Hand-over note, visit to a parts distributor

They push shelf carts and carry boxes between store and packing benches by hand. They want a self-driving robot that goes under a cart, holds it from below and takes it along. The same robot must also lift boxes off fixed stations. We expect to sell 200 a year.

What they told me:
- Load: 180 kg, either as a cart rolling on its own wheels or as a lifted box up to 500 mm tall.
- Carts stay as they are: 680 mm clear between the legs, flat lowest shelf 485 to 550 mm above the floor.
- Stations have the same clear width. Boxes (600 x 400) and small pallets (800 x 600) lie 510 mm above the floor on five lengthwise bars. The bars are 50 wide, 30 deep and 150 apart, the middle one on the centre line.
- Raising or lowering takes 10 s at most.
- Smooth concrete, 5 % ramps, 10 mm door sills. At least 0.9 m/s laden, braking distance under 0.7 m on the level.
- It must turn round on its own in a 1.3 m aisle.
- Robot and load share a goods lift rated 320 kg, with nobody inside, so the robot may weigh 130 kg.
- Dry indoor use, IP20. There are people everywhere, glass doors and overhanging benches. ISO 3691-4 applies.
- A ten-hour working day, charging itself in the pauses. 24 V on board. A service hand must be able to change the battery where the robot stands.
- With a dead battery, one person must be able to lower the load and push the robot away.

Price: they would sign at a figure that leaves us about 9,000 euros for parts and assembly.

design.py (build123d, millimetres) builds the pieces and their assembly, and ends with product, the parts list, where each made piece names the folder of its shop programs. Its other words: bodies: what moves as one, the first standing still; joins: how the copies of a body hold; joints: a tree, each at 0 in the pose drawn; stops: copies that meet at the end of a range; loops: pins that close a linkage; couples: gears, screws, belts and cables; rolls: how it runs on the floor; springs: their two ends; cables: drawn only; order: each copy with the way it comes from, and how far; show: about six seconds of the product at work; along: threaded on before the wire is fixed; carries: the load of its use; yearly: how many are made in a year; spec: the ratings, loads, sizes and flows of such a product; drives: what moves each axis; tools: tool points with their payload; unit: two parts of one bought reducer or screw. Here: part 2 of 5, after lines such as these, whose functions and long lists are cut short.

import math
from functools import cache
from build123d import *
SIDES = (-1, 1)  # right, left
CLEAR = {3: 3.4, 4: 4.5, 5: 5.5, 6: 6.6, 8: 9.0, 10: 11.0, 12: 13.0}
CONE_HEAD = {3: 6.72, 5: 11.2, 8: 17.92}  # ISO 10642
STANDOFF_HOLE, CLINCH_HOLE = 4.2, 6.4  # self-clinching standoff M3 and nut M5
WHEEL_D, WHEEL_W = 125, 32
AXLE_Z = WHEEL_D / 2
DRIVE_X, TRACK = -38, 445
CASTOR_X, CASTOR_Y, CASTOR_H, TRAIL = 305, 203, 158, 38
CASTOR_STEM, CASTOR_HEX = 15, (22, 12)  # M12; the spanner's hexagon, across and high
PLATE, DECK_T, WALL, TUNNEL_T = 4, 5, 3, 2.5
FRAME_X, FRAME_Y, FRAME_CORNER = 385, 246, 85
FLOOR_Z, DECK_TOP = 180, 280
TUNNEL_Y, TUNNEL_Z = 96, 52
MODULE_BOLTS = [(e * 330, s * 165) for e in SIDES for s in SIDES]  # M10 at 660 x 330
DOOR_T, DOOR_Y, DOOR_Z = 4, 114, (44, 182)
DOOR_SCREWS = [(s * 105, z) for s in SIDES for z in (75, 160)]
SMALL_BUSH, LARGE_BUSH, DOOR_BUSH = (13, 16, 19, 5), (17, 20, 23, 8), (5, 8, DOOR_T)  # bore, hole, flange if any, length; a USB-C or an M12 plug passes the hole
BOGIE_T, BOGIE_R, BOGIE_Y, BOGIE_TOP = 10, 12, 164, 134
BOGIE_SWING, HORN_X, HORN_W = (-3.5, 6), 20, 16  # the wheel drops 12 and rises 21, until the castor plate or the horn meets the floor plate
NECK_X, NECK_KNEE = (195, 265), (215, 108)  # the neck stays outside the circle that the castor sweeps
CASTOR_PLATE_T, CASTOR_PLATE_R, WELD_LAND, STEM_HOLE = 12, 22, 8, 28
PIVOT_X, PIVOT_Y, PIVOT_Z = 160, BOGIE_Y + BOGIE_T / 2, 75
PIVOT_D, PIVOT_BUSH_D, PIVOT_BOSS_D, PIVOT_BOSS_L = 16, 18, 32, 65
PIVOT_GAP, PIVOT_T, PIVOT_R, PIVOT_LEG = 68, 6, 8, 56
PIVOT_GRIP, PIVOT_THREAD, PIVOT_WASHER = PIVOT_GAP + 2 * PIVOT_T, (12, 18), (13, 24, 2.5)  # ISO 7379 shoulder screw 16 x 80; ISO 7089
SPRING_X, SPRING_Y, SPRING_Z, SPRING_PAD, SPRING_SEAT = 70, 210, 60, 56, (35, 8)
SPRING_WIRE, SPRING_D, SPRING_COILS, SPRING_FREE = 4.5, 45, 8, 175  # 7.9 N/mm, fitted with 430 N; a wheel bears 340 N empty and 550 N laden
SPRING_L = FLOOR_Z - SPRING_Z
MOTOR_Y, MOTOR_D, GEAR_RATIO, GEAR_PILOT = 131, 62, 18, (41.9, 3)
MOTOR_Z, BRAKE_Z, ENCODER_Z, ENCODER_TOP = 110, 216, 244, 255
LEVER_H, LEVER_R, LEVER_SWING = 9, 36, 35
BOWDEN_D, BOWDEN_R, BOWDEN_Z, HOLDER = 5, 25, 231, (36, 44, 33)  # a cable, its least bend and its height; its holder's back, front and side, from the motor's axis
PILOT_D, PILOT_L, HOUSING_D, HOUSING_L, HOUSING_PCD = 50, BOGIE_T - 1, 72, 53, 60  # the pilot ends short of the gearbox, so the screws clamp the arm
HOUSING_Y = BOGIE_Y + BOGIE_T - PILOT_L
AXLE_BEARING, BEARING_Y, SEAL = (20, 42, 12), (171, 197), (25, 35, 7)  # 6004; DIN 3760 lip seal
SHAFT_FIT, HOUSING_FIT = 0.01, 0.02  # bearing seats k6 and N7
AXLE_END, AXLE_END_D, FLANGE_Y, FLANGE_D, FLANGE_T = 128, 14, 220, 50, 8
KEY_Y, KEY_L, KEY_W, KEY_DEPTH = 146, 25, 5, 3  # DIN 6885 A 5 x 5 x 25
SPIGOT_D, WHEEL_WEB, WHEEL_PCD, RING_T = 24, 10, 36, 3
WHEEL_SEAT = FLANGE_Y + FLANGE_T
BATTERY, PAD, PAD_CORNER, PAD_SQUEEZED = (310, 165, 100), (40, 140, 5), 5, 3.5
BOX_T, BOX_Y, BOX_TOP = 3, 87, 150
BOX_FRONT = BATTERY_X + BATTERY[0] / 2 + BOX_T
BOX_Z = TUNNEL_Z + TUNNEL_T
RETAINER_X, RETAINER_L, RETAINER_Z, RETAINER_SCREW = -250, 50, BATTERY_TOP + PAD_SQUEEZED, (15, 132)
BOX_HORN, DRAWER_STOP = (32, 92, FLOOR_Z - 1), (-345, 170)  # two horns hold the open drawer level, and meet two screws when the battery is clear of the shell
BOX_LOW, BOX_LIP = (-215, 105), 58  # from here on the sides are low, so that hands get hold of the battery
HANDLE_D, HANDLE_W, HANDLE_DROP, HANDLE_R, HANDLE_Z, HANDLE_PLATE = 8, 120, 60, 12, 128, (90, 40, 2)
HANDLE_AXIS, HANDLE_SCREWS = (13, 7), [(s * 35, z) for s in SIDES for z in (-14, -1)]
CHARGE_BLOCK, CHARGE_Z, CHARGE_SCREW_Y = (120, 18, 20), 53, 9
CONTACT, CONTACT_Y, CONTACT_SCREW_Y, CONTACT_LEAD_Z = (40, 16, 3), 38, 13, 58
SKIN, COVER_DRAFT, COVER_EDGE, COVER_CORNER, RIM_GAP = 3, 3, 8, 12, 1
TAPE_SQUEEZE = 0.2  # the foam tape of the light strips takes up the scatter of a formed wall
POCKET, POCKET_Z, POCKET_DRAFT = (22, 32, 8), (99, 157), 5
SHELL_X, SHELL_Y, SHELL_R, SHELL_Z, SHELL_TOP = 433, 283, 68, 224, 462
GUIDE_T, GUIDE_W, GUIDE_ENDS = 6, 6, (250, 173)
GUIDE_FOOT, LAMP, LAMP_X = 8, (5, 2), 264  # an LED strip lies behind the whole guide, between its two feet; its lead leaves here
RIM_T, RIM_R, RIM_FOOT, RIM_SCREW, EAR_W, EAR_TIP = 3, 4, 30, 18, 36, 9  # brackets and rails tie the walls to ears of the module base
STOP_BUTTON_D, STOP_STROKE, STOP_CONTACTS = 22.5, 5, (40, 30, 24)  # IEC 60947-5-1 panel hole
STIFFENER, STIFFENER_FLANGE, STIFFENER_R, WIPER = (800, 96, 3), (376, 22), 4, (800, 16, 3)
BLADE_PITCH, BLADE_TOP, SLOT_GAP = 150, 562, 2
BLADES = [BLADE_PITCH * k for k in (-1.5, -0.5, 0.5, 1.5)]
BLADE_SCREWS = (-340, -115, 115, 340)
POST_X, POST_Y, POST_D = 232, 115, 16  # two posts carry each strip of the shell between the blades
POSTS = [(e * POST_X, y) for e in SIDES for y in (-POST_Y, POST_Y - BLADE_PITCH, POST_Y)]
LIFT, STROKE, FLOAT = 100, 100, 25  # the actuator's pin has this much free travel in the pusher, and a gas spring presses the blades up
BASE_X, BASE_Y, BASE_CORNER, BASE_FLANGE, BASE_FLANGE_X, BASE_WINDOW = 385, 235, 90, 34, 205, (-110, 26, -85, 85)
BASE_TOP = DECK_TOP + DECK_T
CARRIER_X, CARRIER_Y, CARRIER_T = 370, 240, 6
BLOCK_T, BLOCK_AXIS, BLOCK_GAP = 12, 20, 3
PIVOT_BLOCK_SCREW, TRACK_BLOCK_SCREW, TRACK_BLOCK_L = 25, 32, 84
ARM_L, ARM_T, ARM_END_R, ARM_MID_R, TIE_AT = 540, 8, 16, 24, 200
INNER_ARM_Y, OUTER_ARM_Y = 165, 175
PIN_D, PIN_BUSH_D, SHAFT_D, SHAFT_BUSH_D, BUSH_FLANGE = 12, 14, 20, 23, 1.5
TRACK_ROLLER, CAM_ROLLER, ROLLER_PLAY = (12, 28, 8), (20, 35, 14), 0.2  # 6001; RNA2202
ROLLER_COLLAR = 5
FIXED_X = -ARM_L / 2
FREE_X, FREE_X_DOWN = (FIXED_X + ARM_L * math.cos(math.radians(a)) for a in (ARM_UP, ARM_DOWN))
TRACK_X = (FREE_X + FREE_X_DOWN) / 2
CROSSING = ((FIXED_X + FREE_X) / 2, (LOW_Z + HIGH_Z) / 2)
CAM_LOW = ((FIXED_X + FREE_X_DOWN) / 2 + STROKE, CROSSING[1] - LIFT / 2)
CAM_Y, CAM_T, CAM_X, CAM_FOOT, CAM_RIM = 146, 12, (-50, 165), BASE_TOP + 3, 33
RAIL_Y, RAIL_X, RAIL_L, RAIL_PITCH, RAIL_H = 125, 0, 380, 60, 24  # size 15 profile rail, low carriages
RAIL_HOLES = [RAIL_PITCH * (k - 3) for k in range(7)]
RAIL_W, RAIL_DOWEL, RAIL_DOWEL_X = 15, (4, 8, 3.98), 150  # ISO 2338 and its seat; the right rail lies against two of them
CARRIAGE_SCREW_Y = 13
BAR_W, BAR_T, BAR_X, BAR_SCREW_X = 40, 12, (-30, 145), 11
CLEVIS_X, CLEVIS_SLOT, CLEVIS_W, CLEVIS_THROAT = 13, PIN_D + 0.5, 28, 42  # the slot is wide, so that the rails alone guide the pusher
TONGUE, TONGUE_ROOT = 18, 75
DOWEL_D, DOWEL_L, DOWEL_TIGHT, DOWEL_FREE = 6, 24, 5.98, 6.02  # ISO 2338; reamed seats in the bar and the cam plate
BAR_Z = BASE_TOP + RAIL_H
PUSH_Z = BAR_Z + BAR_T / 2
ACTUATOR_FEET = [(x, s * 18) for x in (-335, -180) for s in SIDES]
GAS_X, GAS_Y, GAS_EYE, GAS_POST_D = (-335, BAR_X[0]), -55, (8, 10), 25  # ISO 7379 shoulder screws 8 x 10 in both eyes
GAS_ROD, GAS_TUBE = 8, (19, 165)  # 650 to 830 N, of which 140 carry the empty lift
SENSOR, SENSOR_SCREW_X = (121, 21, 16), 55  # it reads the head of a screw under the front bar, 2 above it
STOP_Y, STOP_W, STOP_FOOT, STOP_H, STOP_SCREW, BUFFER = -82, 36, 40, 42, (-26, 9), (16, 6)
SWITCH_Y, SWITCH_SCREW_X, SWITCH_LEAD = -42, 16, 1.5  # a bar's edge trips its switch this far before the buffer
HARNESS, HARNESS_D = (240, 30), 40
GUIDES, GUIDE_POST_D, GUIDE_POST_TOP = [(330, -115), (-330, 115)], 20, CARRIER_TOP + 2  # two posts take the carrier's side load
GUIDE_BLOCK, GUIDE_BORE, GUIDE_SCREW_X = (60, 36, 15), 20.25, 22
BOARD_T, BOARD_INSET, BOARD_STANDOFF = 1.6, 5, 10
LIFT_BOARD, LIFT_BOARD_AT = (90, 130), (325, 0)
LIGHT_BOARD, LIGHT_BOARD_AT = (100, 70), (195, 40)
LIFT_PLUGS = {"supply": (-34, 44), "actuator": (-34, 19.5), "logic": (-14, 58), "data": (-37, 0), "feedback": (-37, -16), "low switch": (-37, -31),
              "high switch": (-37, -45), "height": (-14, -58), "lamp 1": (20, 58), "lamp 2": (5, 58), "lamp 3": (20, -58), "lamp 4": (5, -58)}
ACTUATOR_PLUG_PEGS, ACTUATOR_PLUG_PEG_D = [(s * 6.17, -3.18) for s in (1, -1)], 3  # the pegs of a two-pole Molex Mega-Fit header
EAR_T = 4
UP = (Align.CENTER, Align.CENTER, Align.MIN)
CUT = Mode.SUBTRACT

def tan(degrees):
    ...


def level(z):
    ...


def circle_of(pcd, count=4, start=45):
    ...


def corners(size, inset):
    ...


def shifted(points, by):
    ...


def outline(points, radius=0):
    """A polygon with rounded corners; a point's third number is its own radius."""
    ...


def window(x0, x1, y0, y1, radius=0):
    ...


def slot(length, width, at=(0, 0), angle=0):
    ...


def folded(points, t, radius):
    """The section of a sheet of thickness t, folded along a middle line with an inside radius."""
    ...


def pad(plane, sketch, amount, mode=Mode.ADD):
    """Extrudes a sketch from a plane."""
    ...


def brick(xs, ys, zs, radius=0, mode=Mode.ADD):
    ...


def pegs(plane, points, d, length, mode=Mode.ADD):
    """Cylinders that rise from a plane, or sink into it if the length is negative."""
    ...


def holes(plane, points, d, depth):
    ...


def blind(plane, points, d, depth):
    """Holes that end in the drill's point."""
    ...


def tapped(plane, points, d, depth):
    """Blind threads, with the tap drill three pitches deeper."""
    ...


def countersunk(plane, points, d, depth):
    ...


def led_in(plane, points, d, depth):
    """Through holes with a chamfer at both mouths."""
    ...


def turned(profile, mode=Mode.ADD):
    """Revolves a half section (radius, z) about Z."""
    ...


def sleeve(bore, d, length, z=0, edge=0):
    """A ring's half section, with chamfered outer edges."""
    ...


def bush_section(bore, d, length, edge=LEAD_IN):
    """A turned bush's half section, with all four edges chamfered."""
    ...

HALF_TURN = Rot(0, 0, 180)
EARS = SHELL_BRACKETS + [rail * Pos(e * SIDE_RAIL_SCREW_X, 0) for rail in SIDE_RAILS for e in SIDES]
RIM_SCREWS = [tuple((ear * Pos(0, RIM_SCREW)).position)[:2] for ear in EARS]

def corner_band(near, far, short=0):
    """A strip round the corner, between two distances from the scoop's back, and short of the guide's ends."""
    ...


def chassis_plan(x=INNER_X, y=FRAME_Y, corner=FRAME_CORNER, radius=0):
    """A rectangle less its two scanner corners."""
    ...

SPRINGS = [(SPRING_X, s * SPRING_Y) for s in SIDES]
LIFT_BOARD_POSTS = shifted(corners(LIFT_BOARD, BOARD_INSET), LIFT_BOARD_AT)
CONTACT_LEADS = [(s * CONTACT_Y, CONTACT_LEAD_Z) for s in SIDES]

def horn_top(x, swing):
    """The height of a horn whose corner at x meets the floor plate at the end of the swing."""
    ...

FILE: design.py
@cache
def make_left_bogie_arm():
    """A rocker, with the drive behind its pin, a neck for the castor plate ahead of it, and the spring's pad bent out of its lower edge."""
    (back, front), up = NECK_X, horn_top(HORN_X, BOGIE_SWING[1])
    start, end, knee = SPRING_X - SPRING_PAD / 2, SPRING_X + SPRING_PAD / 2, SPRING_Z + BOGIE_R
    web, z = Plane.XZ.offset(-BOGIE_Y - BOGIE_T), SPRING_Z - BOGIE_T / 2
    with BuildPart() as arm:
        with BuildSketch(web):
            add(outline([(DRIVE_X + 24, AXLE_Z - 28), (start - 10, knee, 15), (end + 10, knee, 15), (PIVOT_X - 10, PIVOT_Z - 23), (PIVOT_X + 22, PIVOT_Z - 12),
                         (*NECK_KNEE, 60), (front, CASTOR_H - 18, 10), (front, CASTOR_H), (back, CASTOR_H), (back - 12, BOGIE_TOP, 12),
                         (HORN_X + HORN_W + 6, BOGIE_TOP, 12), (HORN_X + HORN_W, up), (HORN_X, up), (HORN_X - 6, BOGIE_TOP, 30), (DRIVE_X - 19, AXLE_Z + 33)]))
            with Locations((DRIVE_X, AXLE_Z)):
                Circle(HOUSING_D / 2 + 3)
            with Locations((PIVOT_X, PIVOT_Z)):
                Circle(PIVOT_BOSS_D / 2 + 10)
        extrude(amount=BOGIE_T)
        pad(Plane.YZ.offset(start), folded([(PIVOT_Y, knee + 5), (PIVOT_Y, z), (SPRING_Y + SPRING_D / 2 + 2.5, z)], BOGIE_T, BOGIE_R), SPRING_PAD)
        fillet(arm.edges().filter_by(Axis.Z).group_by(Axis.Y)[-1], 16)
        holes(level(SPRING_Z), SPRINGS[1:], 4, BOGIE_T)
        pegs(web, [(DRIVE_X, AXLE_Z)], PILOT_D + 0.3, BOGIE_T, CUT)
        pegs(web, [(PIVOT_X, PIVOT_Z)], PIVOT_BOSS_D + 0.3, BOGIE_T, CUT)
        pegs(web, shifted(circle_of(HOUSING_PCD), (DRIVE_X, AXLE_Z)), CLEAR[5], BOGIE_T, CUT)
    return arm.part


@cache
def make_right_bogie_arm():
    with BuildPart() as arm:
        add(make_left_bogie_arm().mirror(Plane.XZ))
    return arm.part


@cache
def make_castor_plate():
    """It lies on the arm's neck and reaches out to the front castor; the right one is turned over."""
    back, arm, half, r = NECK_X[0] - CASTOR_X, PIVOT_Y - CASTOR_Y, BOGIE_T / 2 + WELD_LAND, CASTOR_PLATE_R
    with BuildPart() as plate:
        pad(Plane.XY, outline([(back, arm - half, 4), (-r, arm - half), (r, -r / 2), (r, r), (-r / 2, r), (back, arm + half, 4)], 16), CASTOR_PLATE_T)
        holes(level(CASTOR_PLATE_T), [(0, 0)], 12, CASTOR_PLATE_T)
    return plate.part


@cache
def make_bogie_boss():
    with BuildPart() as boss:
        turned(bush_section(PIVOT_BUSH_D, PIVOT_BOSS_D, PIVOT_BOSS_L))
    return boss.part


@cache
def make_pivot_bracket():
    """A fork that is welded on by its top edge; its back ties the two legs above the arm."""
    y, top, half = (PIVOT_GAP + PIVOT_T) / 2, FLOOR_Z - PIVOT_Z, PIVOT_LEG / 2
    back, arch = -half - PIVOT_R - PIVOT_T / 2, BOGIE_TOP + 10 - PIVOT_Z
    with BuildPart() as bracket:
        pad(level(arch), folded([(0, -y), (back, -y), (back, y), (0, y)], PIVOT_T, PIVOT_R), top - arch)
        for s in SIDES:
            pad(Plane.XZ.offset(s * y - PIVOT_T / 2), outline([(-half, -20, 20), (half, -20, 20), (half, top), (-half, top)]), PIVOT_T)
        holes(Plane.XZ.offset(PIVOT_GRIP / 2), [(0, 0)], PIVOT_D, PIVOT_GRIP)
    return bracket.part


@cache
def make_bogie_spring():
    with BuildPart() as spring:
        turned(sleeve(SPRING_D - 2 * SPRING_WIRE, SPRING_D, SPRING_L))
    return spring.part


@cache
def make_spring_seat():
    with BuildPart() as seat:
        turned(bush_section(CLEAR[4], *SPRING_SEAT))
    return seat.part


HOUSING_GROOVE = (44.5, BEARING_Y[0] - HOUSING_Y - 1.85, BEARING_Y[0] - HOUSING_Y)  # DIN 472 42 x 1.75
BEARING_END, BEARING_GAP = BEARING_Y[1] + AXLE_BEARING[2], BEARING_Y[1] - BEARING_Y[0] - AXLE_BEARING[2]
INNER_SPACER, OUTER_SPACER = (AXLE_BEARING[0] + 0.2, 25, BEARING_GAP), (36, AXLE_BEARING[1] - 0.2, BEARING_GAP)


def housing_section(groove=True):
    seat, seal, depth = (AXLE_BEARING[1] - HOUSING_FIT) / 2, SEAL[1] / 2, BEARING_END - HOUSING_Y
    pilot, rim, (d, a, b) = PILOT_D / 2, HOUSING_D / 2, HOUSING_GROOVE
    return [(seat + 0.5, 0), (pilot - 0.5, 0), (pilot, 0.5), (pilot, PILOT_L), (rim - 0.5, PILOT_L), (rim, PILOT_L + 0.5), (rim, HOUSING_L - 0.5),
            (rim - 0.5, HOUSING_L), (seal + 0.5, HOUSING_L), (seal, HOUSING_L - 0.5), (seal, HOUSING_L - SEAL[2]), (seal - 1, HOUSING_L - SEAL[2]),
            (seal - 1, depth), (seat, depth), *([(seat, b), (d / 2, b), (d / 2, a), (seat, a)] if groove else []), (seat, 0.5)]


@cache
def make_bearing_housing():
    with BuildPart() as housing:
        turned(housing_section())
        holes(level(HOUSING_L), circle_of(HOUSING_PCD), CLEAR[5], HOUSING_L)
    return housing.part


@cache
def make_inner_spacer():
    with BuildPart() as spacer:
        turned(bush_section(*INNER_SPACER))
    return spacer.part


@cache
def make_outer_spacer():
    with BuildPart() as spacer:
        turned(bush_section(*OUTER_SPACER))
    return spacer.part


AXLE_GROOVE = (19, BEARING_Y[0] - 1.3, BEARING_Y[0])  # DIN 471 20 x 1.2


def axle_section(groove=True):
    end, seat, land, flange, spigot = AXLE_END_D / 2 - 0.015, (AXLE_BEARING[0] + SHAFT_FIT) / 2, SEAL[0] / 2, FLANGE_D / 2, SPIGOT_D / 2 - 0.025
    step, tip, (d, a, b) = BEARING_Y[0] - 4, WHEEL_SEAT + WHEEL_WEB - 1, AXLE_GROOVE
    return [(0, AXLE_END), (end - 1, AXLE_END), (end, AXLE_END + 1), (end, step), (seat - 0.5, step), (seat, step + 0.5),
            *([(seat, a), (d / 2, a), (d / 2, b), (seat, b)] if groove else []), (seat, BEARING_END), (land - 0.5, BEARING_END), (land, BEARING_END + 1),
            (land, FLANGE_Y), (flange - 0.5, FLANGE_Y), (flange, FLANGE_Y + 0.5), (flange, WHEEL_SEAT - 0.5), (flange - 0.5, WHEEL_SEAT),
            (spigot, WHEEL_SEAT), (spigot, tip - 1), (spigot - 1, tip), (0, tip)]


def key_seat(less=0.015):
    """The keyway is a P9 fit on its key."""
    return slot(KEY_L - 2 * less, KEY_W - 2 * less, (0, KEY_Y), 90)


@cache
def make_wheel_axle():
    with BuildPart() as axle:
        turned(axle_section())
        pad(Plane.YZ.offset(AXLE_END_D / 2 - KEY_DEPTH), key_seat(), KEY_W, CUT)
        holes(level(WHEEL_SEAT), circle_of(WHEEL_PCD), 6, FLANGE_T)
    return axle.part


@cache
def make_wheel_ring():
    with BuildPart() as ring:
        with BuildSketch():
            Circle(FLANGE_D / 2)
            Circle(SPIGOT_D / 2 - 2, mode=CUT)
            with Locations(circle_of(WHEEL_PCD)):
                Circle(CLEAR[6] / 2, mode=CUT)
        extrude(amount=RING_T)
    return ring.part


# ---------------------------------------------------------------- battery drawer and charging contacts

RETAINER_SCREWS = [(RETAINER_X + e * RETAINER_SCREW[0], RETAINER_SCREW[1]) for e in SIDES]


@cache
def make_battery_box():
    """A tray whose sides run on past the battery, as two angles that end in horns."""
    y, z, end = BOX_Y - BOX_T / 2, BOX_Z + BOX_T / 2, BOX_FRONT - 10
    (a, b, top), (step, low) = BOX_HORN, BOX_LOW
    side = outline([(-FRAME_X, BOX_Z), (b, BOX_Z), (b, top, 4), (a, top, 2), (a, low, 20), (step + 25, low, 20), (step, BOX_TOP, 10), (-FRAME_X, BOX_TOP)])
    with BuildPart() as box:
        pad(Plane.YZ.offset(-FRAME_X), folded([(-y, top), (-y, z), (y, z), (y, top)], BOX_T, BOX_T), FRAME_X + b)
        pad(Plane.XZ.offset(-BOX_Y - 1), side, 2 * BOX_Y + 2, Mode.INTERSECT)
        brick((end, b + 10), (-BOX_LIP - 4, BOX_LIP + 4), (BOX_Z, BOX_Z + BOX_T), 2, CUT)
        pad(Plane.XZ.offset(-BOX_LIP), folded([(end, z), (BOX_FRONT - BOX_T / 2, z), (BOX_FRONT - BOX_T / 2, z + 18)], BOX_T, BOX_T), 2 * BOX_LIP)
        holes(Plane.XZ.offset(BOX_Y), RETAINER_SCREWS, 3, 2 * BOX_Y)
    return box.part


def door():
    pad(Plane.XY, window(-DOOR_Y, DOOR_Y, *DOOR_Z, 6), DOOR_T)
    holes(level(DOOR_T), DOOR_SCREWS, CLEAR[4], DOOR_T)
    holes(level(DOOR_T), [(0, z) for z in POCKET_Z], 4, DOOR_T)


@cache
def make_battery_door():
    with BuildPart() as plate:
        door()
        holes(level(DOOR_T), shifted(HANDLE_SCREWS, (0, HANDLE_Z)), 4, DOOR_T)
    return plate.part


@cache
def make_front_door():
    with BuildPart() as plate:
        door()
        holes(level(DOOR_T), [(s * CHARGE_SCREW_Y, CHARGE_Z) for s in SIDES], 4, DOOR_T)
        holes(level(DOOR_T), CONTACT_LEADS, DOOR_BUSH[1], DOOR_T)
    return plate.part


@cache
def make_battery_retainer():
    y, top, foot = BOX_Y + BOX_T / 2, RETAINER_Z + BOX_T / 2, RETAINER_SCREW[1] - 10
    with BuildPart() as strap:
        pad(Plane.YZ.offset(RETAINER_X - RETAINER_L / 2), folded([(-y, foot), (-y, top), (y, top), (y, foot)], BOX_T, BOX_T), RETAINER_L)
        holes(Plane.XZ.offset(TUNNEL_Y), RETAINER_SCREWS, CLEAR[3], 2 * TUNNEL_Y)
    return strap.part


@cache
def make_battery_pad():
    with BuildPart() as cushion:
        with BuildSketch():
            RectangleRounded(*PAD[:2], PAD_CORNER)
        extrude(amount=PAD[2])
    return cushion.part


CONTACT_SCREWS = [(s * CONTACT_Y + e * CONTACT_SCREW_Y, 0) for s in SIDES for e in SIDES]


@cache
def make_charge_block():
    depth = CHARGE_BLOCK[2]
    with BuildPart() as block:
        Box(*CHARGE_BLOCK, align=UP)
        holes(level(depth), [(s * CHARGE_SCREW_Y, 0) for s in SIDES], CLEAR[4], depth)
        holes(level(depth), [(s * CONTACT_Y, CONTACT_LEAD_Z - CHARGE_Z) for s in SIDES], DOOR_BUSH[0], depth)
        tapped(level(depth), CONTACT_SCREWS, 3, 10)
    return block.part


@cache
def make_charge_contact():
    with BuildPart() as contact:
        with BuildSketch():
            RectangleRounded(*CONTACT[:2], 2)
        extrude(amount=CONTACT[2])
        countersunk(level(CONTACT[2]), [(e * CONTACT_SCREW_Y, 0) for e in SIDES], 3, CONTACT[2])
    return contact.part


# ---------------------------------------------------------------- lift

INNER_BLOCK_Y = INNER_ARM_Y - BLOCK_GAP - BLOCK_T / 2
OUTER_BLOCK_Y = OUTER_ARM_Y + ARM_T + BLOCK_GAP + BLOCK_T / 2


def block_screws(pivot_y, track_y):
    return [(x + e * reach, s * y) for x, reach, y in ((FIXED_X, PIVOT_BLOCK_SCREW, pivot_y), (TRACK_X, TRACK_BLOCK_SCREW, track_y)) for s in SIDES for e in SIDES]


BASE_BLOCK_SCREWS = block_screws(INNER_BLOCK_Y, OUTER_BLOCK_Y)
CARRIER_BLOCK_SCREWS = block_screws(OUTER_BLOCK_Y, INNER_BLOCK_Y)
RAIL_SCREWS = [(RAIL_X + x, s * RAIL_Y) for s in SIDES for x in RAIL_HOLES]
RAIL_DOWELS = [(RAIL_X + e * RAIL_DOWEL_X, (RAIL_W + RAIL_DOWEL[0]) / 2 - RAIL_Y) for e in SIDES]
GUIDE_SCREWS = [(x + e * GUIDE_SCREW_X, y) for x, y in GUIDES for e in SIDES]
STOPS = [Pos(BAR_X[0] - STROKE - BAR_W / 2 - BUFFER[1], STOP_Y, BASE_TOP) * HALF_TURN, Pos(BAR_X[1] + BAR_W / 2 + BUFFER[1], STOP_Y, BASE_TOP)]
STOP_HOLES = [(STOP_SCREW[0], s * STOP_SCREW[1]) for s in SIDES]
STOP_SCREWS = [tuple((stop * Pos(*hole)).position)[:2] for stop in STOPS for hole in STOP_HOLES]
SWITCHES = [(BAR_X[0] - STROKE - BAR_W / 2 + SWITCH_LEAD, SWITCH_Y), (BAR_X[1] + BAR_W / 2 - SWITCH_LEAD, SWITCH_Y)]
SWITCH_SCREWS = [(x + e * SWITCH_SCREW_X, y) for x, y in SWITCHES for e in SIDES]
SENSOR_X = BAR_X[1] - STROKE / 2
SENSOR_SCREWS = [(SENSOR_X + e * SENSOR_SCREW_X, 0) for e in SIDES]


@cache
def make_module_base():
    y, radius = BASE_Y + 16, 2 * DECK_T
    with BuildPart() as base:
        with BuildSketch():
            add(chassis_plan(BASE_X, BASE_Y, BASE_CORNER, 8))
            add([frame * window(-EAR_W / 2, EAR_W / 2, RIM_SCREW - EAR_TIP, 70, 6) for frame in EARS])
            add(window(*BASE_WINDOW, 15), mode=CUT)
        extrude(amount=DECK_T)
        for s in SIDES:
            pad(Plane.YZ.offset(-BASE_FLANGE_X), folded([(s * (BASE_Y - 2), DECK_T / 2), (s * y, DECK_T / 2), (s * y, BASE_FLANGE)], DECK_T, radius), 2 * BASE_FLANGE_X)
        top = level(DECK_T)
        holes(top, MODULE_BOLTS + GUIDES, CLEAR[10], DECK_T)
        holes(top, RAIL_DOWELS, RAIL_DOWEL[2], DECK_T)
        holes(top, ACTUATOR_FEET, CLEAR[8], DECK_T)
        holes(top, [*BASE_BLOCK_SCREWS, *RIM_SCREWS, (GAS_X[0], GAS_Y)], CLEAR[6], DECK_T)
        holes(top, POSTS, CLEAR[4], DECK_T)
        holes(top, STOP_SCREWS, 5, DECK_T)
        holes(top, RAIL_SCREWS + SWITCH_SCREWS + SENSOR_SCREWS, 4, DECK_T)
        holes(top, LIFT_BOARD_POSTS, STANDOFF_HOLE, DECK_T)
        holes(top, [HARNESS], HARNESS_D, DECK_T)
    return base.part


@cache
def make_stop_bracket():
    with BuildPart() as bracket:
        pad(Plane.XZ.offset(-STOP_W / 2), folded([(-STOP_FOOT, PLATE / 2), (PLATE / 2, PLATE / 2), (PLATE / 2, STOP_H)], PLATE, PLATE), STOP_W)
        holes(level(PLATE), STOP_HOLES, CLEAR[5], PLATE)
    return bracket.part


def bar_holes():
    """What both bars of the pusher have: holes for the carriages' screws, and a thread and a dowel's seat in each end."""
    holes(level(BAR_T), [(0, s * RAIL_Y + e * CARRIAGE_SCREW_Y) for s in SIDES for e in SIDES], CLEAR[4], BAR_T)
    for end in (Plane.XZ, Plane.XZ.reverse()):
        tapped(end.offset(CAM_Y), [(BAR_SCREW_X, end.y_dir.Z * BAR_T / 2)], 6, 15)
        blind(end.offset(CAM_Y), [(-BAR_SCREW_X, end.y_dir.Z * BAR_T / 2)], DOWEL_TIGHT, DOWEL_L - CAM_T + 2)


@cache
def make_push_bar():
    with BuildPart() as bar:
        Box(BAR_W, 2 * CAM_Y, BAR_T, align=UP)
        bar_holes()
        holes(level(BAR_T), [(0, 0)], 6, BAR_T)
    return bar.part


@cache
def make_slotted_bar():
    """The pusher's rear bar. The pin at the front end of its slot lifts a load, and at the rear end draws the blades down; between them they float."""
    pin, x, y = CLEVIS_X - BAR_X[0], BAR_W / 2, CLEVIS_W / 2 + 2
    throat = pin - CLEVIS_THROAT + 1
    half = [(throat, y, 1.5), (-x, y), (-x, CAM_Y), (x, CAM_Y), (x, TONGUE_ROOT, 30), (pin + TONGUE, y, 15)]
    with BuildPart() as bar:
        with BuildSketch():
            add(outline([*half, *((a, -b, *r) for a, b, *r in reversed(half))]))
            add(slot(FLOAT + PIN_D, CLEVIS_SLOT, (pin - FLOAT / 2, 0)), mode=CUT)
        extrude(amount=BAR_T)
        bar_holes()
        holes(level(BAR_T), [(0, GAS_Y)], 6, BAR_T)
    return bar.part


CAM_SCREWS = [(x - e * BAR_SCREW_X, PUSH_Z) for x, e in zip(BAR_X, SIDES)]
CAM_DOWELS = [(x + e * BAR_SCREW_X, PUSH_Z) for x, e in zip(BAR_X, SIDES)]  # they carry the load in shear
CAM_SLOPE = math.degrees(math.atan2(CAM_LOW[1] - CROSSING[1], CAM_LOW[0] - CROSSING[0]))


def cam_slot(less=0):
    middle = [(a + b) / 2 for a, b in zip(CROSSING, CAM_LOW)]
    width = CAM_ROLLER[1] + ROLLER_PLAY - 2 * less
    return slot(math.dist(CROSSING, CAM_LOW) + 4 + width, width, tuple(middle), CAM_SLOPE)


@cache
def make_cam_plate():
    top, toe = CROSSING[1] + CAM_RIM + 2, CAM_LOW[1] + CAM_RIM - 12
    knee = CAM_X[1] - (top - toe) / tan(-CAM_SLOPE) - 12
    with BuildPart() as plate:
        with BuildSketch():
            add(outline([(CAM_X[0], CAM_FOOT, 6), (CAM_X[1], CAM_FOOT, 6), (CAM_X[1], toe, 10), (knee, top, 40), (CAM_X[0], top, 30)]))
            add(cam_slot(), mode=CUT)
        extrude(amount=CAM_T)
        holes(level(CAM_T), CAM_SCREWS, CLEAR[6], CAM_T)
        holes(level(CAM_T), CAM_DOWELS, DOWEL_FREE, CAM_T)
    return plate.part


def arm_blank():
    """A scissor arm, deepest at the crossing, with the holes for two pins and a bush."""
    rise = math.degrees(math.asin((ARM_MID_R - ARM_END_R) / (ARM_L / 2)))
    middle, tip = ARM_MID_R / math.cos(math.radians(rise)), ARM_L / 2 + ARM_END_R
    with BuildSketch(mode=Mode.PRIVATE) as shape:
        with Locations((-ARM_L / 2, 0), (ARM_L / 2, 0)):
            Circle(ARM_END_R)
        x, y = ARM_L / 2 + ARM_END_R * math.sin(math.radians(rise)), ARM_END_R * math.cos(math.radians(rise))
        add(outline([(-x, -y), (0, -middle, tip), (x, -y), (x, y), (0, middle, tip), (-x, y)]))
    pad(Plane.XY, shape.sketch, ARM_T)
    led_in(level(ARM_T), [(e * ARM_L / 2, 0) for e in SIDES], PIN_D, ARM_T)
    led_in(level(ARM_T), [(0, 0)], SHAFT_BUSH_D, ARM_T)


@cache
def make_inner_arm():
    with BuildPart() as arm:
        arm_blank()
        countersunk(level(ARM_T), [(TIE_AT, 0)], 8, ARM_T)
    return arm.part


@cache
def make_outer_arm():
    with BuildPart() as arm:
        arm_blank()
    return arm.part


def cross_bar(half, d, thread, depth):
    """A round bar that is tapped at both ends."""
    Cylinder(d / 2, 2 * half)
    for end in (Plane.XY, Plane.XY.reverse()):
        tapped(end.offset(half), [(0, 0)], thread, depth)


SHAFT_L = 2 * (OUTER_ARM_Y + ARM_T + BUSH_FLANGE) + 1  # all four arms turn freely on it, between its end washers
GUIDE_POST_L = GUIDE_POST_TOP - BASE_TOP


def shaft_end(d, length):
    """The lead-in at the upper end of a shaft."""
    return [(d / 2, length / 2 - 1.5), (d / 2 - 0.4, length / 2)]


def shaft_section(d, length):
    end = shaft_end(d, length)
    return [(0, -length / 2), *((r, -z) for r, z in reversed(end)), *end, (0, length / 2)]


@cache
def make_centre_shaft():
    with BuildPart() as shaft:
        turned(shaft_section(SHAFT_D, SHAFT_L))
        for end in (Plane.XY, Plane.XY.reverse()):
            tapped(end.offset(SHAFT_L / 2), [(0, 0)], 8, 17)
    return shaft.part


@cache
def make_guide_post():
    with BuildPart() as post:
        turned(shaft_section(GUIDE_POST_D, GUIDE_POST_L))
        tapped(level(-GUIDE_POST_L / 2).reverse(), [(0, 0)], 10, 23)
    return post.part


@cache
def make_guide_block():
    top = level(GUIDE_BLOCK[2])
    with BuildPart() as block:
        Box(*GUIDE_BLOCK, align=UP)
        led_in(top, [(0, 0)], GUIDE_BORE, GUIDE_BLOCK[2])
        holes(top, [(e * GUIDE_SCREW_X, 0) for e in SIDES], 6, GUIDE_BLOCK[2])
    return block.part


@cache
def make_arm_tie():
    with BuildPart() as tie:
        cross_bar(INNER_ARM_Y, SHAFT_D, 8, 20)
    return tie.part


GAS_SEAT = BAR_Z + BAR_T
GAS_POST_L = GAS_SEAT - BASE_TOP


@cache
def make_gas_spring_post():
    with BuildPart() as post:
        cross_bar(GAS_POST_L / 2, GAS_POST_D, 6, 13)
    return post.part

POST_L = SHELL_TOP - SKIN - STIFFENER[2] - BASE_TOP


@cache
def make_shell_post():
    with BuildPart() as post:
        cross_bar(POST_L / 2, POST_D, 4, 12)
    return post.part


ROLLER_Y = CAM_Y + (CAM_T - CAM_ROLLER[2]) / 2
SPACER_TUBE = (25, 2, 2 * ROLLER_Y - 1)
THRUST_RING = (SHAFT_D + 0.3, 30, INNER_ARM_Y - ROLLER_Y - CAM_ROLLER[2])


@cache
def make_roller_spacer():
    d, wall, length = SPACER_TUBE
    with BuildPart() as tube:
        turned(sleeve(d - 2 * wall, d, length, -length / 2))
    return tube.part


@cache
def make_thrust_ring():
    with BuildPart() as ring:
        turned(bush_section(*THRUST_RING, 0.3))
    return ring.part


def pin_section(collar, journal, length):
    """A pin that is pressed into an arm up to its collar."""
    shank, foot = PIN_D / 2 + 0.02, 0.3 - ARM_T
    return [(0, foot), (shank - 0.5, foot), (shank, foot + 1), (shank, 0), (8, 0), (8, collar), (journal / 2, collar),
            (journal / 2, length - 0.5), (journal / 2 - 0.5, length), (0, length)]


PIVOT_PIN = (BLOCK_GAP - 1.5, PIN_D - 0.04, BLOCK_GAP + BLOCK_T)
ROLLER_PIN = (ROLLER_COLLAR, TRACK_ROLLER[0] + SHAFT_FIT, ROLLER_COLLAR + TRACK_ROLLER[2] + 4)
PIN_GROOVE = (11.5, ROLLER_COLLAR + TRACK_ROLLER[2], ROLLER_COLLAR + TRACK_ROLLER[2] + 1.3)  # DIN 471 12 x 1


@cache
def make_pivot_pin():
    with BuildPart() as pin:
        turned(pin_section(*PIVOT_PIN))
    return pin.part


@cache
def make_roller_pin():
    d, a, b = PIN_GROOVE
    with BuildPart() as pin:
        turned(pin_section(*ROLLER_PIN))
        turned(sleeve(d, PIN_D + 1, b - a, a), CUT)
    return pin.part


@cache
def make_pivot_block():
    half, foot = PIVOT_BLOCK_SCREW + 10, 14
    with BuildPart() as block:
        with BuildSketch(level(-BLOCK_T / 2)):
            add(outline([(-half, 0), (half, 0), (half, foot, 3), (ARM_END_R, foot, 4), (ARM_END_R, BLOCK_AXIS), (-ARM_END_R, BLOCK_AXIS), (-ARM_END_R, foot, 4), (-half, foot, 3)]))
            with Locations((0, BLOCK_AXIS)):
                Circle(ARM_END_R)
        extrude(amount=BLOCK_T)
        led_in(level(BLOCK_T / 2), [(0, BLOCK_AXIS)], PIN_BUSH_D, BLOCK_T)
        holes(Plane.XZ, [(e * PIVOT_BLOCK_SCREW, 0) for e in SIDES], 6, foot)
    return block.part


def track_slot(less=0):
    width = TRACK_ROLLER[1] + ROLLER_PLAY - 2 * less
    return slot(FREE_X_DOWN - FREE_X + 4 + width, width, (0, BLOCK_AXIS))


@cache
def make_track_block():
    half = TRACK_BLOCK_L / 2
    with BuildPart() as block:
        with BuildSketch(level(-BLOCK_T / 2)):
            add(outline([(-half, 0), (half, 0), (half, 2 * BLOCK_AXIS, 10), (-half, 2 * BLOCK_AXIS, 10)]))
            add(track_slot(), mode=CUT)
        extrude(amount=BLOCK_T)
        tapped(Plane.XZ, [(e * TRACK_BLOCK_SCREW, 0) for e in SIDES], 6, 14)
    return block.part


@cache
def make_carrier_plate():
    with BuildPart() as plate:
        with BuildSketch():
            RectangleRounded(2 * CARRIER_X, 2 * CARRIER_Y, 25)
            with GridLocations(1, BLADE_PITCH, 1, 3):
                RectangleRounded(STIFFENER_FLANGE[0] + 24, STIFFENER[1] + 4, 10, mode=CUT)
        extrude(amount=CARRIER_T)
        holes(level(CARRIER_T), POSTS + MODULE_BOLTS + GUIDES, POST_D + 8, CARRIER_T)
        holes(level(CARRIER_T), CARRIER_BLOCK_SCREWS + GUIDE_SCREWS, CLEAR[6], CARRIER_T)
        countersunk(Plane.XY.reverse(), [(x, y) for x in BLADE_SCREWS for y in BLADES], 5, CARRIER_T)
    return plate.part


def bare_board(size):
    pad(Plane.XY, window(-size[0] / 2, size[0] / 2, -size[1] / 2, size[1] / 2), BOARD_T)
    holes(level(BOARD_T), corners(size, BOARD_INSET), 3.2, BOARD_T)


@cache
def make_lift_board():
    with BuildPart() as board:
        bare_board(LIFT_BOARD)
        holes(level(BOARD_T), shifted(ACTUATOR_PLUG_PEGS, LIFT_PLUGS["actuator"]), ACTUATOR_PLUG_PEG_D, BOARD_T)
    return board.part


@cache
def make_light_board():
    with BuildPart() as board:
        bare_board(LIGHT_BOARD)
    return board.part


# ---------------------------------------------------------------- bought: standard parts

SOCKET_HEAD = {3: (5.5, 2.5), 4: (7, 3), 5: (8.5, 4), 6: (10, 5), 8: (13, 6), 10: (16, 8)}
BUTTON_HEAD = {3: (5.7, 1.65, 2), 4: (7.6, 2.2, 2.5), 5: (9.5, 2.75, 3), 6: (10.5, 3.3, 4), 8: (14, 4.4, 5)}
SHOULDER_HEAD, GAS_THREAD = {8: (13, 5.5), 16: (24, 11)}, (6, 11)


def hexagon(across):
    return outline(circle_of(across / math.cos(math.pi / 6), 6, 0))


@cache
def make_screw(standard, d, length):
    with BuildPart() as screw:
        if standard == "ISO4762":
            (head, key), top = SOCKET_HEAD[d], d
            profile = [(d / 2, 0), (head / 2, 0), (head / 2, 0.9 * d), (head / 2 - 0.1 * d, d)]
        elif standard == "ISO7380":
            head, top, key = BUTTON_HEAD[d]
            profile = [(d / 2, 0), (head / 2, 0), (head / 2, 0.15 * top), (0.45 * head, 0.4 * top), (0.62 * key, top)]
        else:
            top, key = 0, BUTTON_HEAD[d][2]
            profile = [(d / 2, (d - CONE_HEAD[d]) / 2), (CONE_HEAD[d] / 2, 0)]
        turned([(0, -length), (d / 2 - 0.4, -length), (d / 2, 0.4 - length), *profile, (0, top)])
        pad(level(top), hexagon(key), -0.45 * key, CUT)
    return screw.part


@cache
def make_ring(bore, d, width, z=0):
    """A washer, plain bush, bearing ring, seal, insert or clinch standoff."""
    with BuildPart() as ring:
        turned(sleeve(bore, d, width, z))
    return ring.part


@cache
def make_flanged_bush(bore, d, flange, length, t=1):
    with BuildPart() as bush:
        turned([(bore / 2, t), (flange / 2, t), (flange / 2, 0), (d / 2, 0), (d / 2, t - length), (bore / 2, t - length)])
    return bush.part


@cache
def make_circlip(groove, t):
    with BuildPart() as clip:
        with BuildSketch():
            with Locations((-0.4, 0)):
                Circle(0.6 * groove + 0.4)
            add(window(0.45 * groove, 0.5 * groove + 3.2, -4, 4, 1))
            Circle(groove / 2, mode=CUT)
            add(window(0, groove, -0.6, 0.6), mode=CUT)
        extrude(amount=t)
    return clip.part


@cache
def make_bore_circlip(groove, t):
    r = groove / 2
    with BuildPart() as clip:
        with BuildSketch():
            Circle(r)
            with Locations((0.8, 0)):
                Circle(r - 3.3, mode=CUT)
            add(window(r - 6.5, r - 2, -9, 9, 1))
            add(window(0, groove, -4, 4), mode=CUT)
        extrude(amount=t)
    return clip.part


@cache
def make_key():
    with BuildPart() as key:
        pad(Plane.YZ.offset(AXLE_END_D / 2 - KEY_DEPTH), key_seat(0), KEY_W)
    return key.part


@cache
def make_nut(d, across, height):
    with BuildPart() as nut:
        pad(Plane.XY, hexagon(across), height)
        pegs(Plane.XY, [(0, 0)], d, height, CUT)
    return nut.part


@cache
def make_dowel(d, length):
    with BuildPart() as dowel:
        turned(sleeve(0, d, length, edge=0.1 * d))
    return dowel.part


@cache
def make_shoulder_screw(d, grip, thread, tail):
    head, top = SHOULDER_HEAD[d]
    with BuildPart() as screw:
        turned([(0, -grip - tail), (thread / 2, -grip - tail), (thread / 2, -grip), (d / 2 - 0.02, -grip), (d / 2 - 0.02, 0), (head / 2, 0), (head / 2, top), (0, top)])
        pad(level(top), hexagon(d / 2), -d / 3, CUT)
    return screw.part


@cache
def make_clinch_nut():
    with BuildPart() as nut:
        turned([(2.5, -0.9), (CLINCH_HOLE / 2, -0.9), (CLINCH_HOLE / 2, 0), (4.35, 0), (4.35, 2), (2.5, 2)])
    return nut.part


@cache
def make_clevis_pin():
    with BuildPart() as pin:
        turned([(0, -34), (PIN_D / 2 - 0.02, -34), (PIN_D / 2 - 0.02, 0), (9, 0), (9, 3), (0, 3)])
        turned(sleeve(PIN_GROOVE[0], PIN_D, 1.1, -31.1), CUT)
    return pin.part


@cache
def make_standoff(length):
    with BuildPart() as standoff:
        pad(Plane.XY, hexagon(7), length)
        pegs(Plane.XY, [(0, 0)], 4, -6)
        holes(level(length), [(0, 0)], 4, 9)
    return standoff.part


@cache
def make_buffer():
    with BuildPart() as buffer:
        turned([(0, 0), (BUFFER[0] / 2, 0), (6.7, -BUFFER[1]), (0, -BUFFER[1])])
    return buffer.part


@cache
def make_edge_trim(length):
    with BuildPart() as trim:
        pad(Plane.XZ.offset(-length / 2), outline([(-3.5, -6, 0), (3.5, -6, 0), (3.5, 2), (-3.5, 2)], 2), length)
        brick((0.1 - WALL / 2, WALL / 2 - 0.1), (-length, length), (-6, 0), mode=CUT)
    return trim.part


@cache
def make_grommet():
    r = HARNESS_D / 2
    with BuildPart() as grommet:
        turned([(r - 3, -2), (r + 2, -2), (r + 2, 0), (r, 0), (r, DECK_T), (r + 2, DECK_T), (r + 2, DECK_T + 2), (r - 3, DECK_T + 2)])
    return grommet.part


HANDLE_HINGE = Plane.YZ.shift_origin((0, *HANDLE_AXIS))


@cache
def make_handle_plate():
    length, width, t = HANDLE_PLATE
    with BuildPart() as plate:
        brick((-length / 2, length / 2), (-width / 2, width / 2), (0, t), 3)
        pegs(HANDLE_HINGE.offset(-length / 2 + 3), [(0, 0)], HANDLE_D + 2 * t + 0.4, length - 6)
        pegs(HANDLE_HINGE.offset(-length / 2), [(0, 0)], HANDLE_D + 0.4, length, CUT)
        holes(level(t), HANDLE_SCREWS, CLEAR[4], t)
    return plate.part


@cache
def make_battery_handle():
    y, z = HANDLE_AXIS
    path = level(z) * window(-HANDLE_W / 2, HANDLE_W / 2, y - HANDLE_DROP, y, HANDLE_R)
    with BuildPart() as bail:
        with BuildSketch(Plane(origin=path.wire() @ 0, z_dir=path.wire() % 0)):
            Circle(HANDLE_D / 2)
        sweep(path=path.wire())
    return bail.part


# ---------------------------------------------------------------- bought: wheels and drives

def tyre(bore, shoulder):
    r, w = WHEEL_D / 2, WHEEL_W / 2
    turned([(bore / 2, -w), (r, -w, shoulder), (r, w, shoulder), (bore / 2, w)])


@cache
def make_drive_tyre():
    with BuildPart() as tread:
        tyre(104, 5)
    return tread.part


@cache
def make_drive_wheel():
    a, w = WHEEL_SEAT - TRACK / 2, WHEEL_W / 2
    with BuildPart() as wheel:
        turned([(SPIGOT_D / 2, a), (45, a, 2), (47, -w), (52, -w), (52, w), (47, w), (45, a + WHEEL_WEB, 2), (SPIGOT_D / 2, a + WHEEL_WEB)])
        holes(level(w), circle_of(WHEEL_PCD), CLEAR[6], WHEEL_W)
    return wheel.part


CASTOR_AXLE = Plane.XZ.shift_origin((-TRAIL, 0, AXLE_Z))
FORK_TOP, FORK_Y = CASTOR_H - CASTOR_HEX[1] - 2.5, 24
RACE_Z = (FORK_TOP - 13.5, FORK_TOP - 5.5)


@cache
def make_castor_head():
    low, high = RACE_Z
    with BuildPart() as head:
        turned([(0, low), (14, low), (14, high), (9, high), (9, CASTOR_H), (6, CASTOR_H), (6, CASTOR_H + CASTOR_STEM), (0, CASTOR_H + CASTOR_STEM)])
        pegs(level(FORK_TOP + 0.1), [(0, 0)], 41, 2.4)
        pad(level(CASTOR_H), hexagon(CASTOR_HEX[0]), -CASTOR_HEX[1])
    return head.part


@cache
def make_castor_fork():
    crown, low, high = WHEEL_D + 3, RACE_Z[0] - 0.1, RACE_Z[1] + 0.1
    with BuildPart() as fork:
        with BuildSketch(Plane.XZ.offset(-FORK_Y)):
            Polygon((-24, FORK_TOP), (-24, 116), (-TRAIL - 13, AXLE_Z + 7.5), (-TRAIL + 11, AXLE_Z - 10), (24, 110), (24, FORK_TOP), align=None)
            with Locations((-TRAIL, AXLE_Z)):
                Circle(15)
        extrude(amount=2 * FORK_Y)
        pad(Plane.XY, outline([(-80, -FORK_Y), (24, -FORK_Y, 6), (24, FORK_Y, 6), (-80, FORK_Y)]), FORK_TOP, Mode.INTERSECT)
        brick((-80, 40), (-18, 18), (0, crown), mode=CUT)
        pegs(CASTOR_AXLE.offset(-FORK_Y), [(0, 0)], 12, 2 * FORK_Y)
        turned([(0, low), (14.1, low), (14.1, high), (9.1, high), (9.1, CASTOR_H), (0, CASTOR_H)], CUT)
    return fork.part


@cache
def make_castor_cap():
    with BuildPart() as cap:
        turned([(0, 0), (9, 0), (9, 2, 1.5), (0, 2)])
    return cap.part


@cache
def make_castor_hub():
    with BuildPart() as hub:
        turned([(6.05, -17.9), (15, -17.9), (17, -15.5), (42, -15.5), (45, -14), (45, 14), (42, 15.5), (17, 15.5), (15, 17.9), (6.05, 17.9)])
    return hub.part


@cache
def make_castor_rim():
    with BuildPart() as rim:
        turned(sleeve(90, 111, WHEEL_W, -WHEEL_W / 2, 0.5))
    return rim.part


@cache
def make_castor_tyre():
    with BuildPart() as tread:
        tyre(111, 6.5)
    return tread.part


OUTPUT = (108, BOGIE_Y - 2.5, 25)  # the gearmotor, from here on
MOTOR_AXIS = Plane.YZ.shift_origin((0, 0, MOTOR_Y))


@cache
def make_gearbox_case():
    start, end, d = OUTPUT
    with BuildPart() as case:
        brick((-33, 33), (-33, 33), (MOTOR_Y - MOTOR_D / 2, BOGIE_Y), 10)
        pegs(MOTOR_AXIS, [(0, 0)], MOTOR_D - 1, MOTOR_Z - AXLE_Z)
        turned(sleeve(37, *GEAR_PILOT, BOGIE_Y))
        holes(level(BOGIE_Y), [(0, 0)], 37, BOGIE_Y - end - 0.5)
        holes(level(BOGIE_Y), [(0, 0)], d + 0.2, BOGIE_Y - start + 0.1)
        pegs(MOTOR_AXIS, [(0, 0)], 18.2, MOTOR_Z - AXLE_Z, CUT)
        holes(level(BOGIE_Y), circle_of(HOUSING_PCD), 5, 14)
    return case.part


@cache
def make_gearbox_output():
    start, end, d = OUTPUT
    with BuildPart() as output:
        turned(sleeve(AXLE_END_D, d, end - start, start))
        brick((0, AXLE_END_D / 2 + 2.3), (-KEY_W / 2, KEY_W / 2), (start, end), mode=CUT)
    return output.part


def socket_box(x, z, width=16, height=12):
    """A keyed plug on the side of a motor part."""
    brick((x - 8, x + 8), (-width / 2, width / 2), (z - height / 2, z + height / 2), 2)


MOTOR_PLUGS = {"motor": (MOTOR_D / 2, 204), "brake": (MOTOR_D / 2 - 3, 226), "encoder": (20, 249.5)}
LEVER_Z, LEVER_SEAT = ENCODER_Z - LEVER_H / 2, 44


@cache
def make_motor_stator():
    r = MOTOR_D / 2
    with BuildPart() as stator:
        turned([(5.1, MOTOR_Z), (r, MOTOR_Z), (r, MOTOR_Z + 10), (r - 1, MOTOR_Z + 10), (r - 1, BRAKE_Z - 10), (r, BRAKE_Z - 10), (r, BRAKE_Z), (5.1, BRAKE_Z),
                (5.1, BRAKE_Z - 12), (18.5, BRAKE_Z - 12), (18.5, MOTOR_Z + 12), (5.1, MOTOR_Z + 12)])
        socket_box(*MOTOR_PLUGS["motor"])
    return stator.part


@cache
def make_motor_rotor():
    pinion = AXLE_Z + OUTPUT[2] / 2 + 0.3
    with BuildPart() as rotor:
        turned([(0, pinion), (5, pinion), (9, pinion + 5), (9, MOTOR_Z - 1), (5, MOTOR_Z - 1), (5, MOTOR_Z + 13), (18, MOTOR_Z + 13), (18, BRAKE_Z - 13),
                (5, BRAKE_Z - 13), (5, ENCODER_TOP - 3), (0, ENCODER_TOP - 3)])
    return rotor.part


@cache
def make_motor_brake():
    r, seat, step = MOTOR_D / 2 - 3, LEVER_SEAT / 2, ENCODER_Z - LEVER_H
    with BuildPart() as brake:
        turned([(20, BRAKE_Z), (r, BRAKE_Z), (r, step), (seat, step), (seat, ENCODER_Z), (5.5, ENCODER_Z), (5.5, BRAKE_Z + 6), (20, BRAKE_Z + 6)])
        socket_box(*MOTOR_PLUGS["brake"], 10, 8)
    return brake.part


@cache
def make_brake_lever():
    """The brake's hand release: a cam ring that the brake's springs turn back, with a peg for its cable."""
    half = LEVER_H / 2 - 0.05
    with BuildPart() as lever:
        turned(sleeve(LEVER_SEAT + 0.1, MOTOR_D - 6, 2 * half, -half))
        brick((-5, 5), (-LEVER_R - 5, -LEVER_SEAT / 2 - 2), (-half, half), 2)
        pegs(Plane.XY, [(0, -LEVER_R)], 8, BOWDEN_Z - 4 - LEVER_Z)
    return lever.part


@cache
def make_cable_holder():
    """The brake's seat for the sheath of its release cable."""
    back, front, side = HOLDER
    with BuildPart() as holder:
        pad(level(-4), outline([(20, 8), (front, side - 10), (front, side + 6), (back, side + 6), (back, side - 6), (16, 16)]), 8)
        holes(level(4), [(0, 0)], MOTOR_D - 6, 8)
        holes(Plane.YZ.offset(front), [(side, 0)], BOWDEN_D + 0.4, front - back)
    return holder.part


@cache
def make_motor_encoder():
    with BuildPart() as encoder:
        turned([(5.5, ENCODER_Z), (20, ENCODER_Z), (20, ENCODER_TOP), (0, ENCODER_TOP), (0, ENCODER_TOP - 2), (5.5, ENCODER_TOP - 2)])
        socket_box(*MOTOR_PLUGS["encoder"], 20, 7)
    return encoder.part


# ---------------------------------------------------------------- bought: lift, stop buttons and lamps

RAIL_SEAT, CARRIAGE_FOOT = 8, 4.5


def rail_section(play=0):
    x = RAIL_W / 2
    half = [(x, 0), (x, 5), (x - 2, 7), (x, 9), (x, 12.5 + play)]
    return outline([*((x + play, z) for x, z in half), *((-x - play, z) for x, z in reversed(half))])


@cache
def make_rail():
    with BuildPart() as rail:
        pad(Plane.YZ.offset(-RAIL_L / 2), rail_section(), RAIL_L)
        holes(level(13), [(x, 0) for x in RAIL_HOLES], CLEAR[4], 13)
        holes(level(13), [(x, 0) for x in RAIL_HOLES], 7.5, 13 - RAIL_SEAT)
    return rail.part


@cache
def make_carriage():
    with BuildPart() as carriage:
        brick((-20, 20), (-17, 17), (CARRIAGE_FOOT, RAIL_H), 2)
        pad(Plane.YZ.offset(-20), rail_section(0.04), 40, CUT)
        holes(level(RAIL_H), [(0, s * CARRIAGE_SCREW_Y) for s in SIDES], 4, 7)
    return carriage.part


ACTUATOR_AXIS = Plane.YZ.shift_origin((0, 0, PUSH_Z))
ACTUATOR_X, ACTUATOR_MOTOR_Y, PISTON_X = (-375, -320, -165), 60, CLEVIS_X - 204


@cache
def make_actuator_case():
    back, gears, nose = ACTUATOR_X
    with BuildPart() as case:
        pad(Plane.YZ.offset(back), window(-30, ACTUATOR_MOTOR_Y + 30, BASE_TOP, PUSH_Z + 27, 6), gears - back)
        pegs(ACTUATOR_AXIS.offset(gears), [(0, 0)], 48, nose - gears)
        pad(Plane.YZ.offset(nose - 30), outline([(-28, BASE_TOP), (28, BASE_TOP), (28, PUSH_Z + 26, 12), (-28, PUSH_Z + 26, 12)]), 30)
        pegs(ACTUATOR_AXIS.offset(gears), [(ACTUATOR_MOTOR_Y, -1)], 54, 115)
        pegs(ACTUATOR_AXIS.offset(gears), [(0, 0)], 28.1, nose - gears, CUT)
        pegs(ACTUATOR_AXIS.offset(PISTON_X - STROKE - FLOAT - 1), [(0, 0)], 34.1, STROKE + FLOAT + 14, CUT)
        pegs(level(BASE_TOP), ACTUATOR_FEET, 8, 14, CUT)
        pad(ACTUATOR_AXIS.offset(back), hexagon(6), 10, CUT)  # the screw's end, for winding it by hand
    return case.part


@cache
def make_actuator_rod():
    eye, back = CLEVIS_X, CLEVIS_X - CLEVIS_THROAT - 8
    with BuildPart() as rod:
        pegs(ACTUATOR_AXIS.offset(PISTON_X), [(0, 0)], 34, 12)
        pegs(ACTUATOR_AXIS.offset(PISTON_X), [(0, 0)], 28, back + 6 - PISTON_X)
        brick((back, eye + 14), (-CLEVIS_W / 2, CLEVIS_W / 2), (PUSH_Z - 15, PUSH_Z + 15), 6)
        brick((eye - CLEVIS_THROAT, eye + 20), (-20, 20), (BAR_Z - 1, BAR_Z + BAR_T + 1), mode=CUT)
        holes(level(PUSH_Z + 15), [(eye, 0)], PIN_D, 30)
    return rod.part


def gas_spring_end(d, length):
    """An eye, and the tube or rod that it is screwed on."""
    bore, width = GAS_EYE
    pegs(Plane.YZ.offset(bore), [(0, 0)], GAS_ROD, 8)
    pegs(Plane.YZ.offset(bore + 6), [(0, 0)], d, length - bore - 6)
    turned(sleeve(bore + 0.1, 20, width - 0.4, 0.2 - width / 2))


@cache
def make_gas_spring_tube():
    d, length = GAS_TUBE
    with BuildPart() as tube:
        gas_spring_end(d, length)
        holes(Plane.YZ.offset(length), [(0, 0)], GAS_ROD + 0.1, length - 25)
    return tube.part


@cache
def make_gas_spring_rod():
    with BuildPart() as rod:
        gas_spring_end(GAS_ROD, GAS_X[1] - GAS_X[0] - GAS_TUBE[1] + 25)
    return rod.part


@cache
def make_height_sensor():
    length, width, height = SENSOR
    ends = [(e * SENSOR_SCREW_X, 0) for e in SIDES]
    with BuildPart() as sensor:
        brick((-length / 2, length / 2), (-width / 2, width / 2), (0, height), 2)
        holes(level(height), ends, CLEAR[4], height)
        holes(level(height), ends, 8, 5)
    return sensor.part


@cache
def make_limit_switch():
    with BuildPart() as switch:
        brick((-23, 23), (-9, 9), (0, EAR_T), 3)
        brick((-9, 9), (-9, 9), (0, RAIL_H - 2), 2)
        for e in SIDES:  # it can be set 2 each way
            pad(Plane.XY, slot(CLEAR[4] + 4, CLEAR[4], (e * SWITCH_SCREW_X, 0)), EAR_T, CUT)
    return switch.part


@cache
def make_stop_button():
    with BuildPart() as button:
        turned([(0, -16), (11, -16), (11, 0), (15, 0), (15, 8), (13, 9), (7.1, 9), (7.1, 5), (8.6, 5), (8.6, -2 - STOP_STROKE), (0, -2 - STOP_STROKE)])
    return button.part


@cache
def make_stop_mushroom():
    with BuildPart() as mushroom:
        turned([(0, -2), (8.5, -2), (8.5, 5), (7, 5), (7, 16), (20, 16), (20, 25, 6), (0, 28)])
    return mushroom.part


@cache
def make_stop_contacts():
    length, width, depth = STOP_CONTACTS
    with BuildPart() as contacts:
        pad(Plane.XY, window(-length / 2, length / 2, -width / 2, width / 2, 3), -depth)
        holes(Plane.XY, [(0, 0)], 22, 15)
    return contacts.part


@cache
def make_corner_lamp():
    width, t = LAMP
    with BuildPart() as lamp:
        pad(level((GUIDE_T - width) / 2), corner_band(0, t, GUIDE_FOOT + 1), width)
    return lamp.part


STRIP_PLUG = (12, 15, 5)


@cache
def make_light_strip(length):
    width, top, t = STRIP_PLUG
    with BuildPart() as strip:
        brick((-length / 2, length / 2), (-3, 3), (0, 1.5))
        brick((-width / 2, width / 2), (0, top), (TAPE_SQUEEZE + 0.1, t))  # the keyed plug of its lead
    return strip.part


def keyed_plug(at, foot, height):
    """A socket with a lead's plug in it; a rib on one side keys them."""
    with Locations((*at, foot)):
        Box(13, 9, 6, align=UP)
        Box(11, 7, height, align=UP)
        with Locations((0, 3.5)):
            Box(3, 3, height - 6, align=UP)
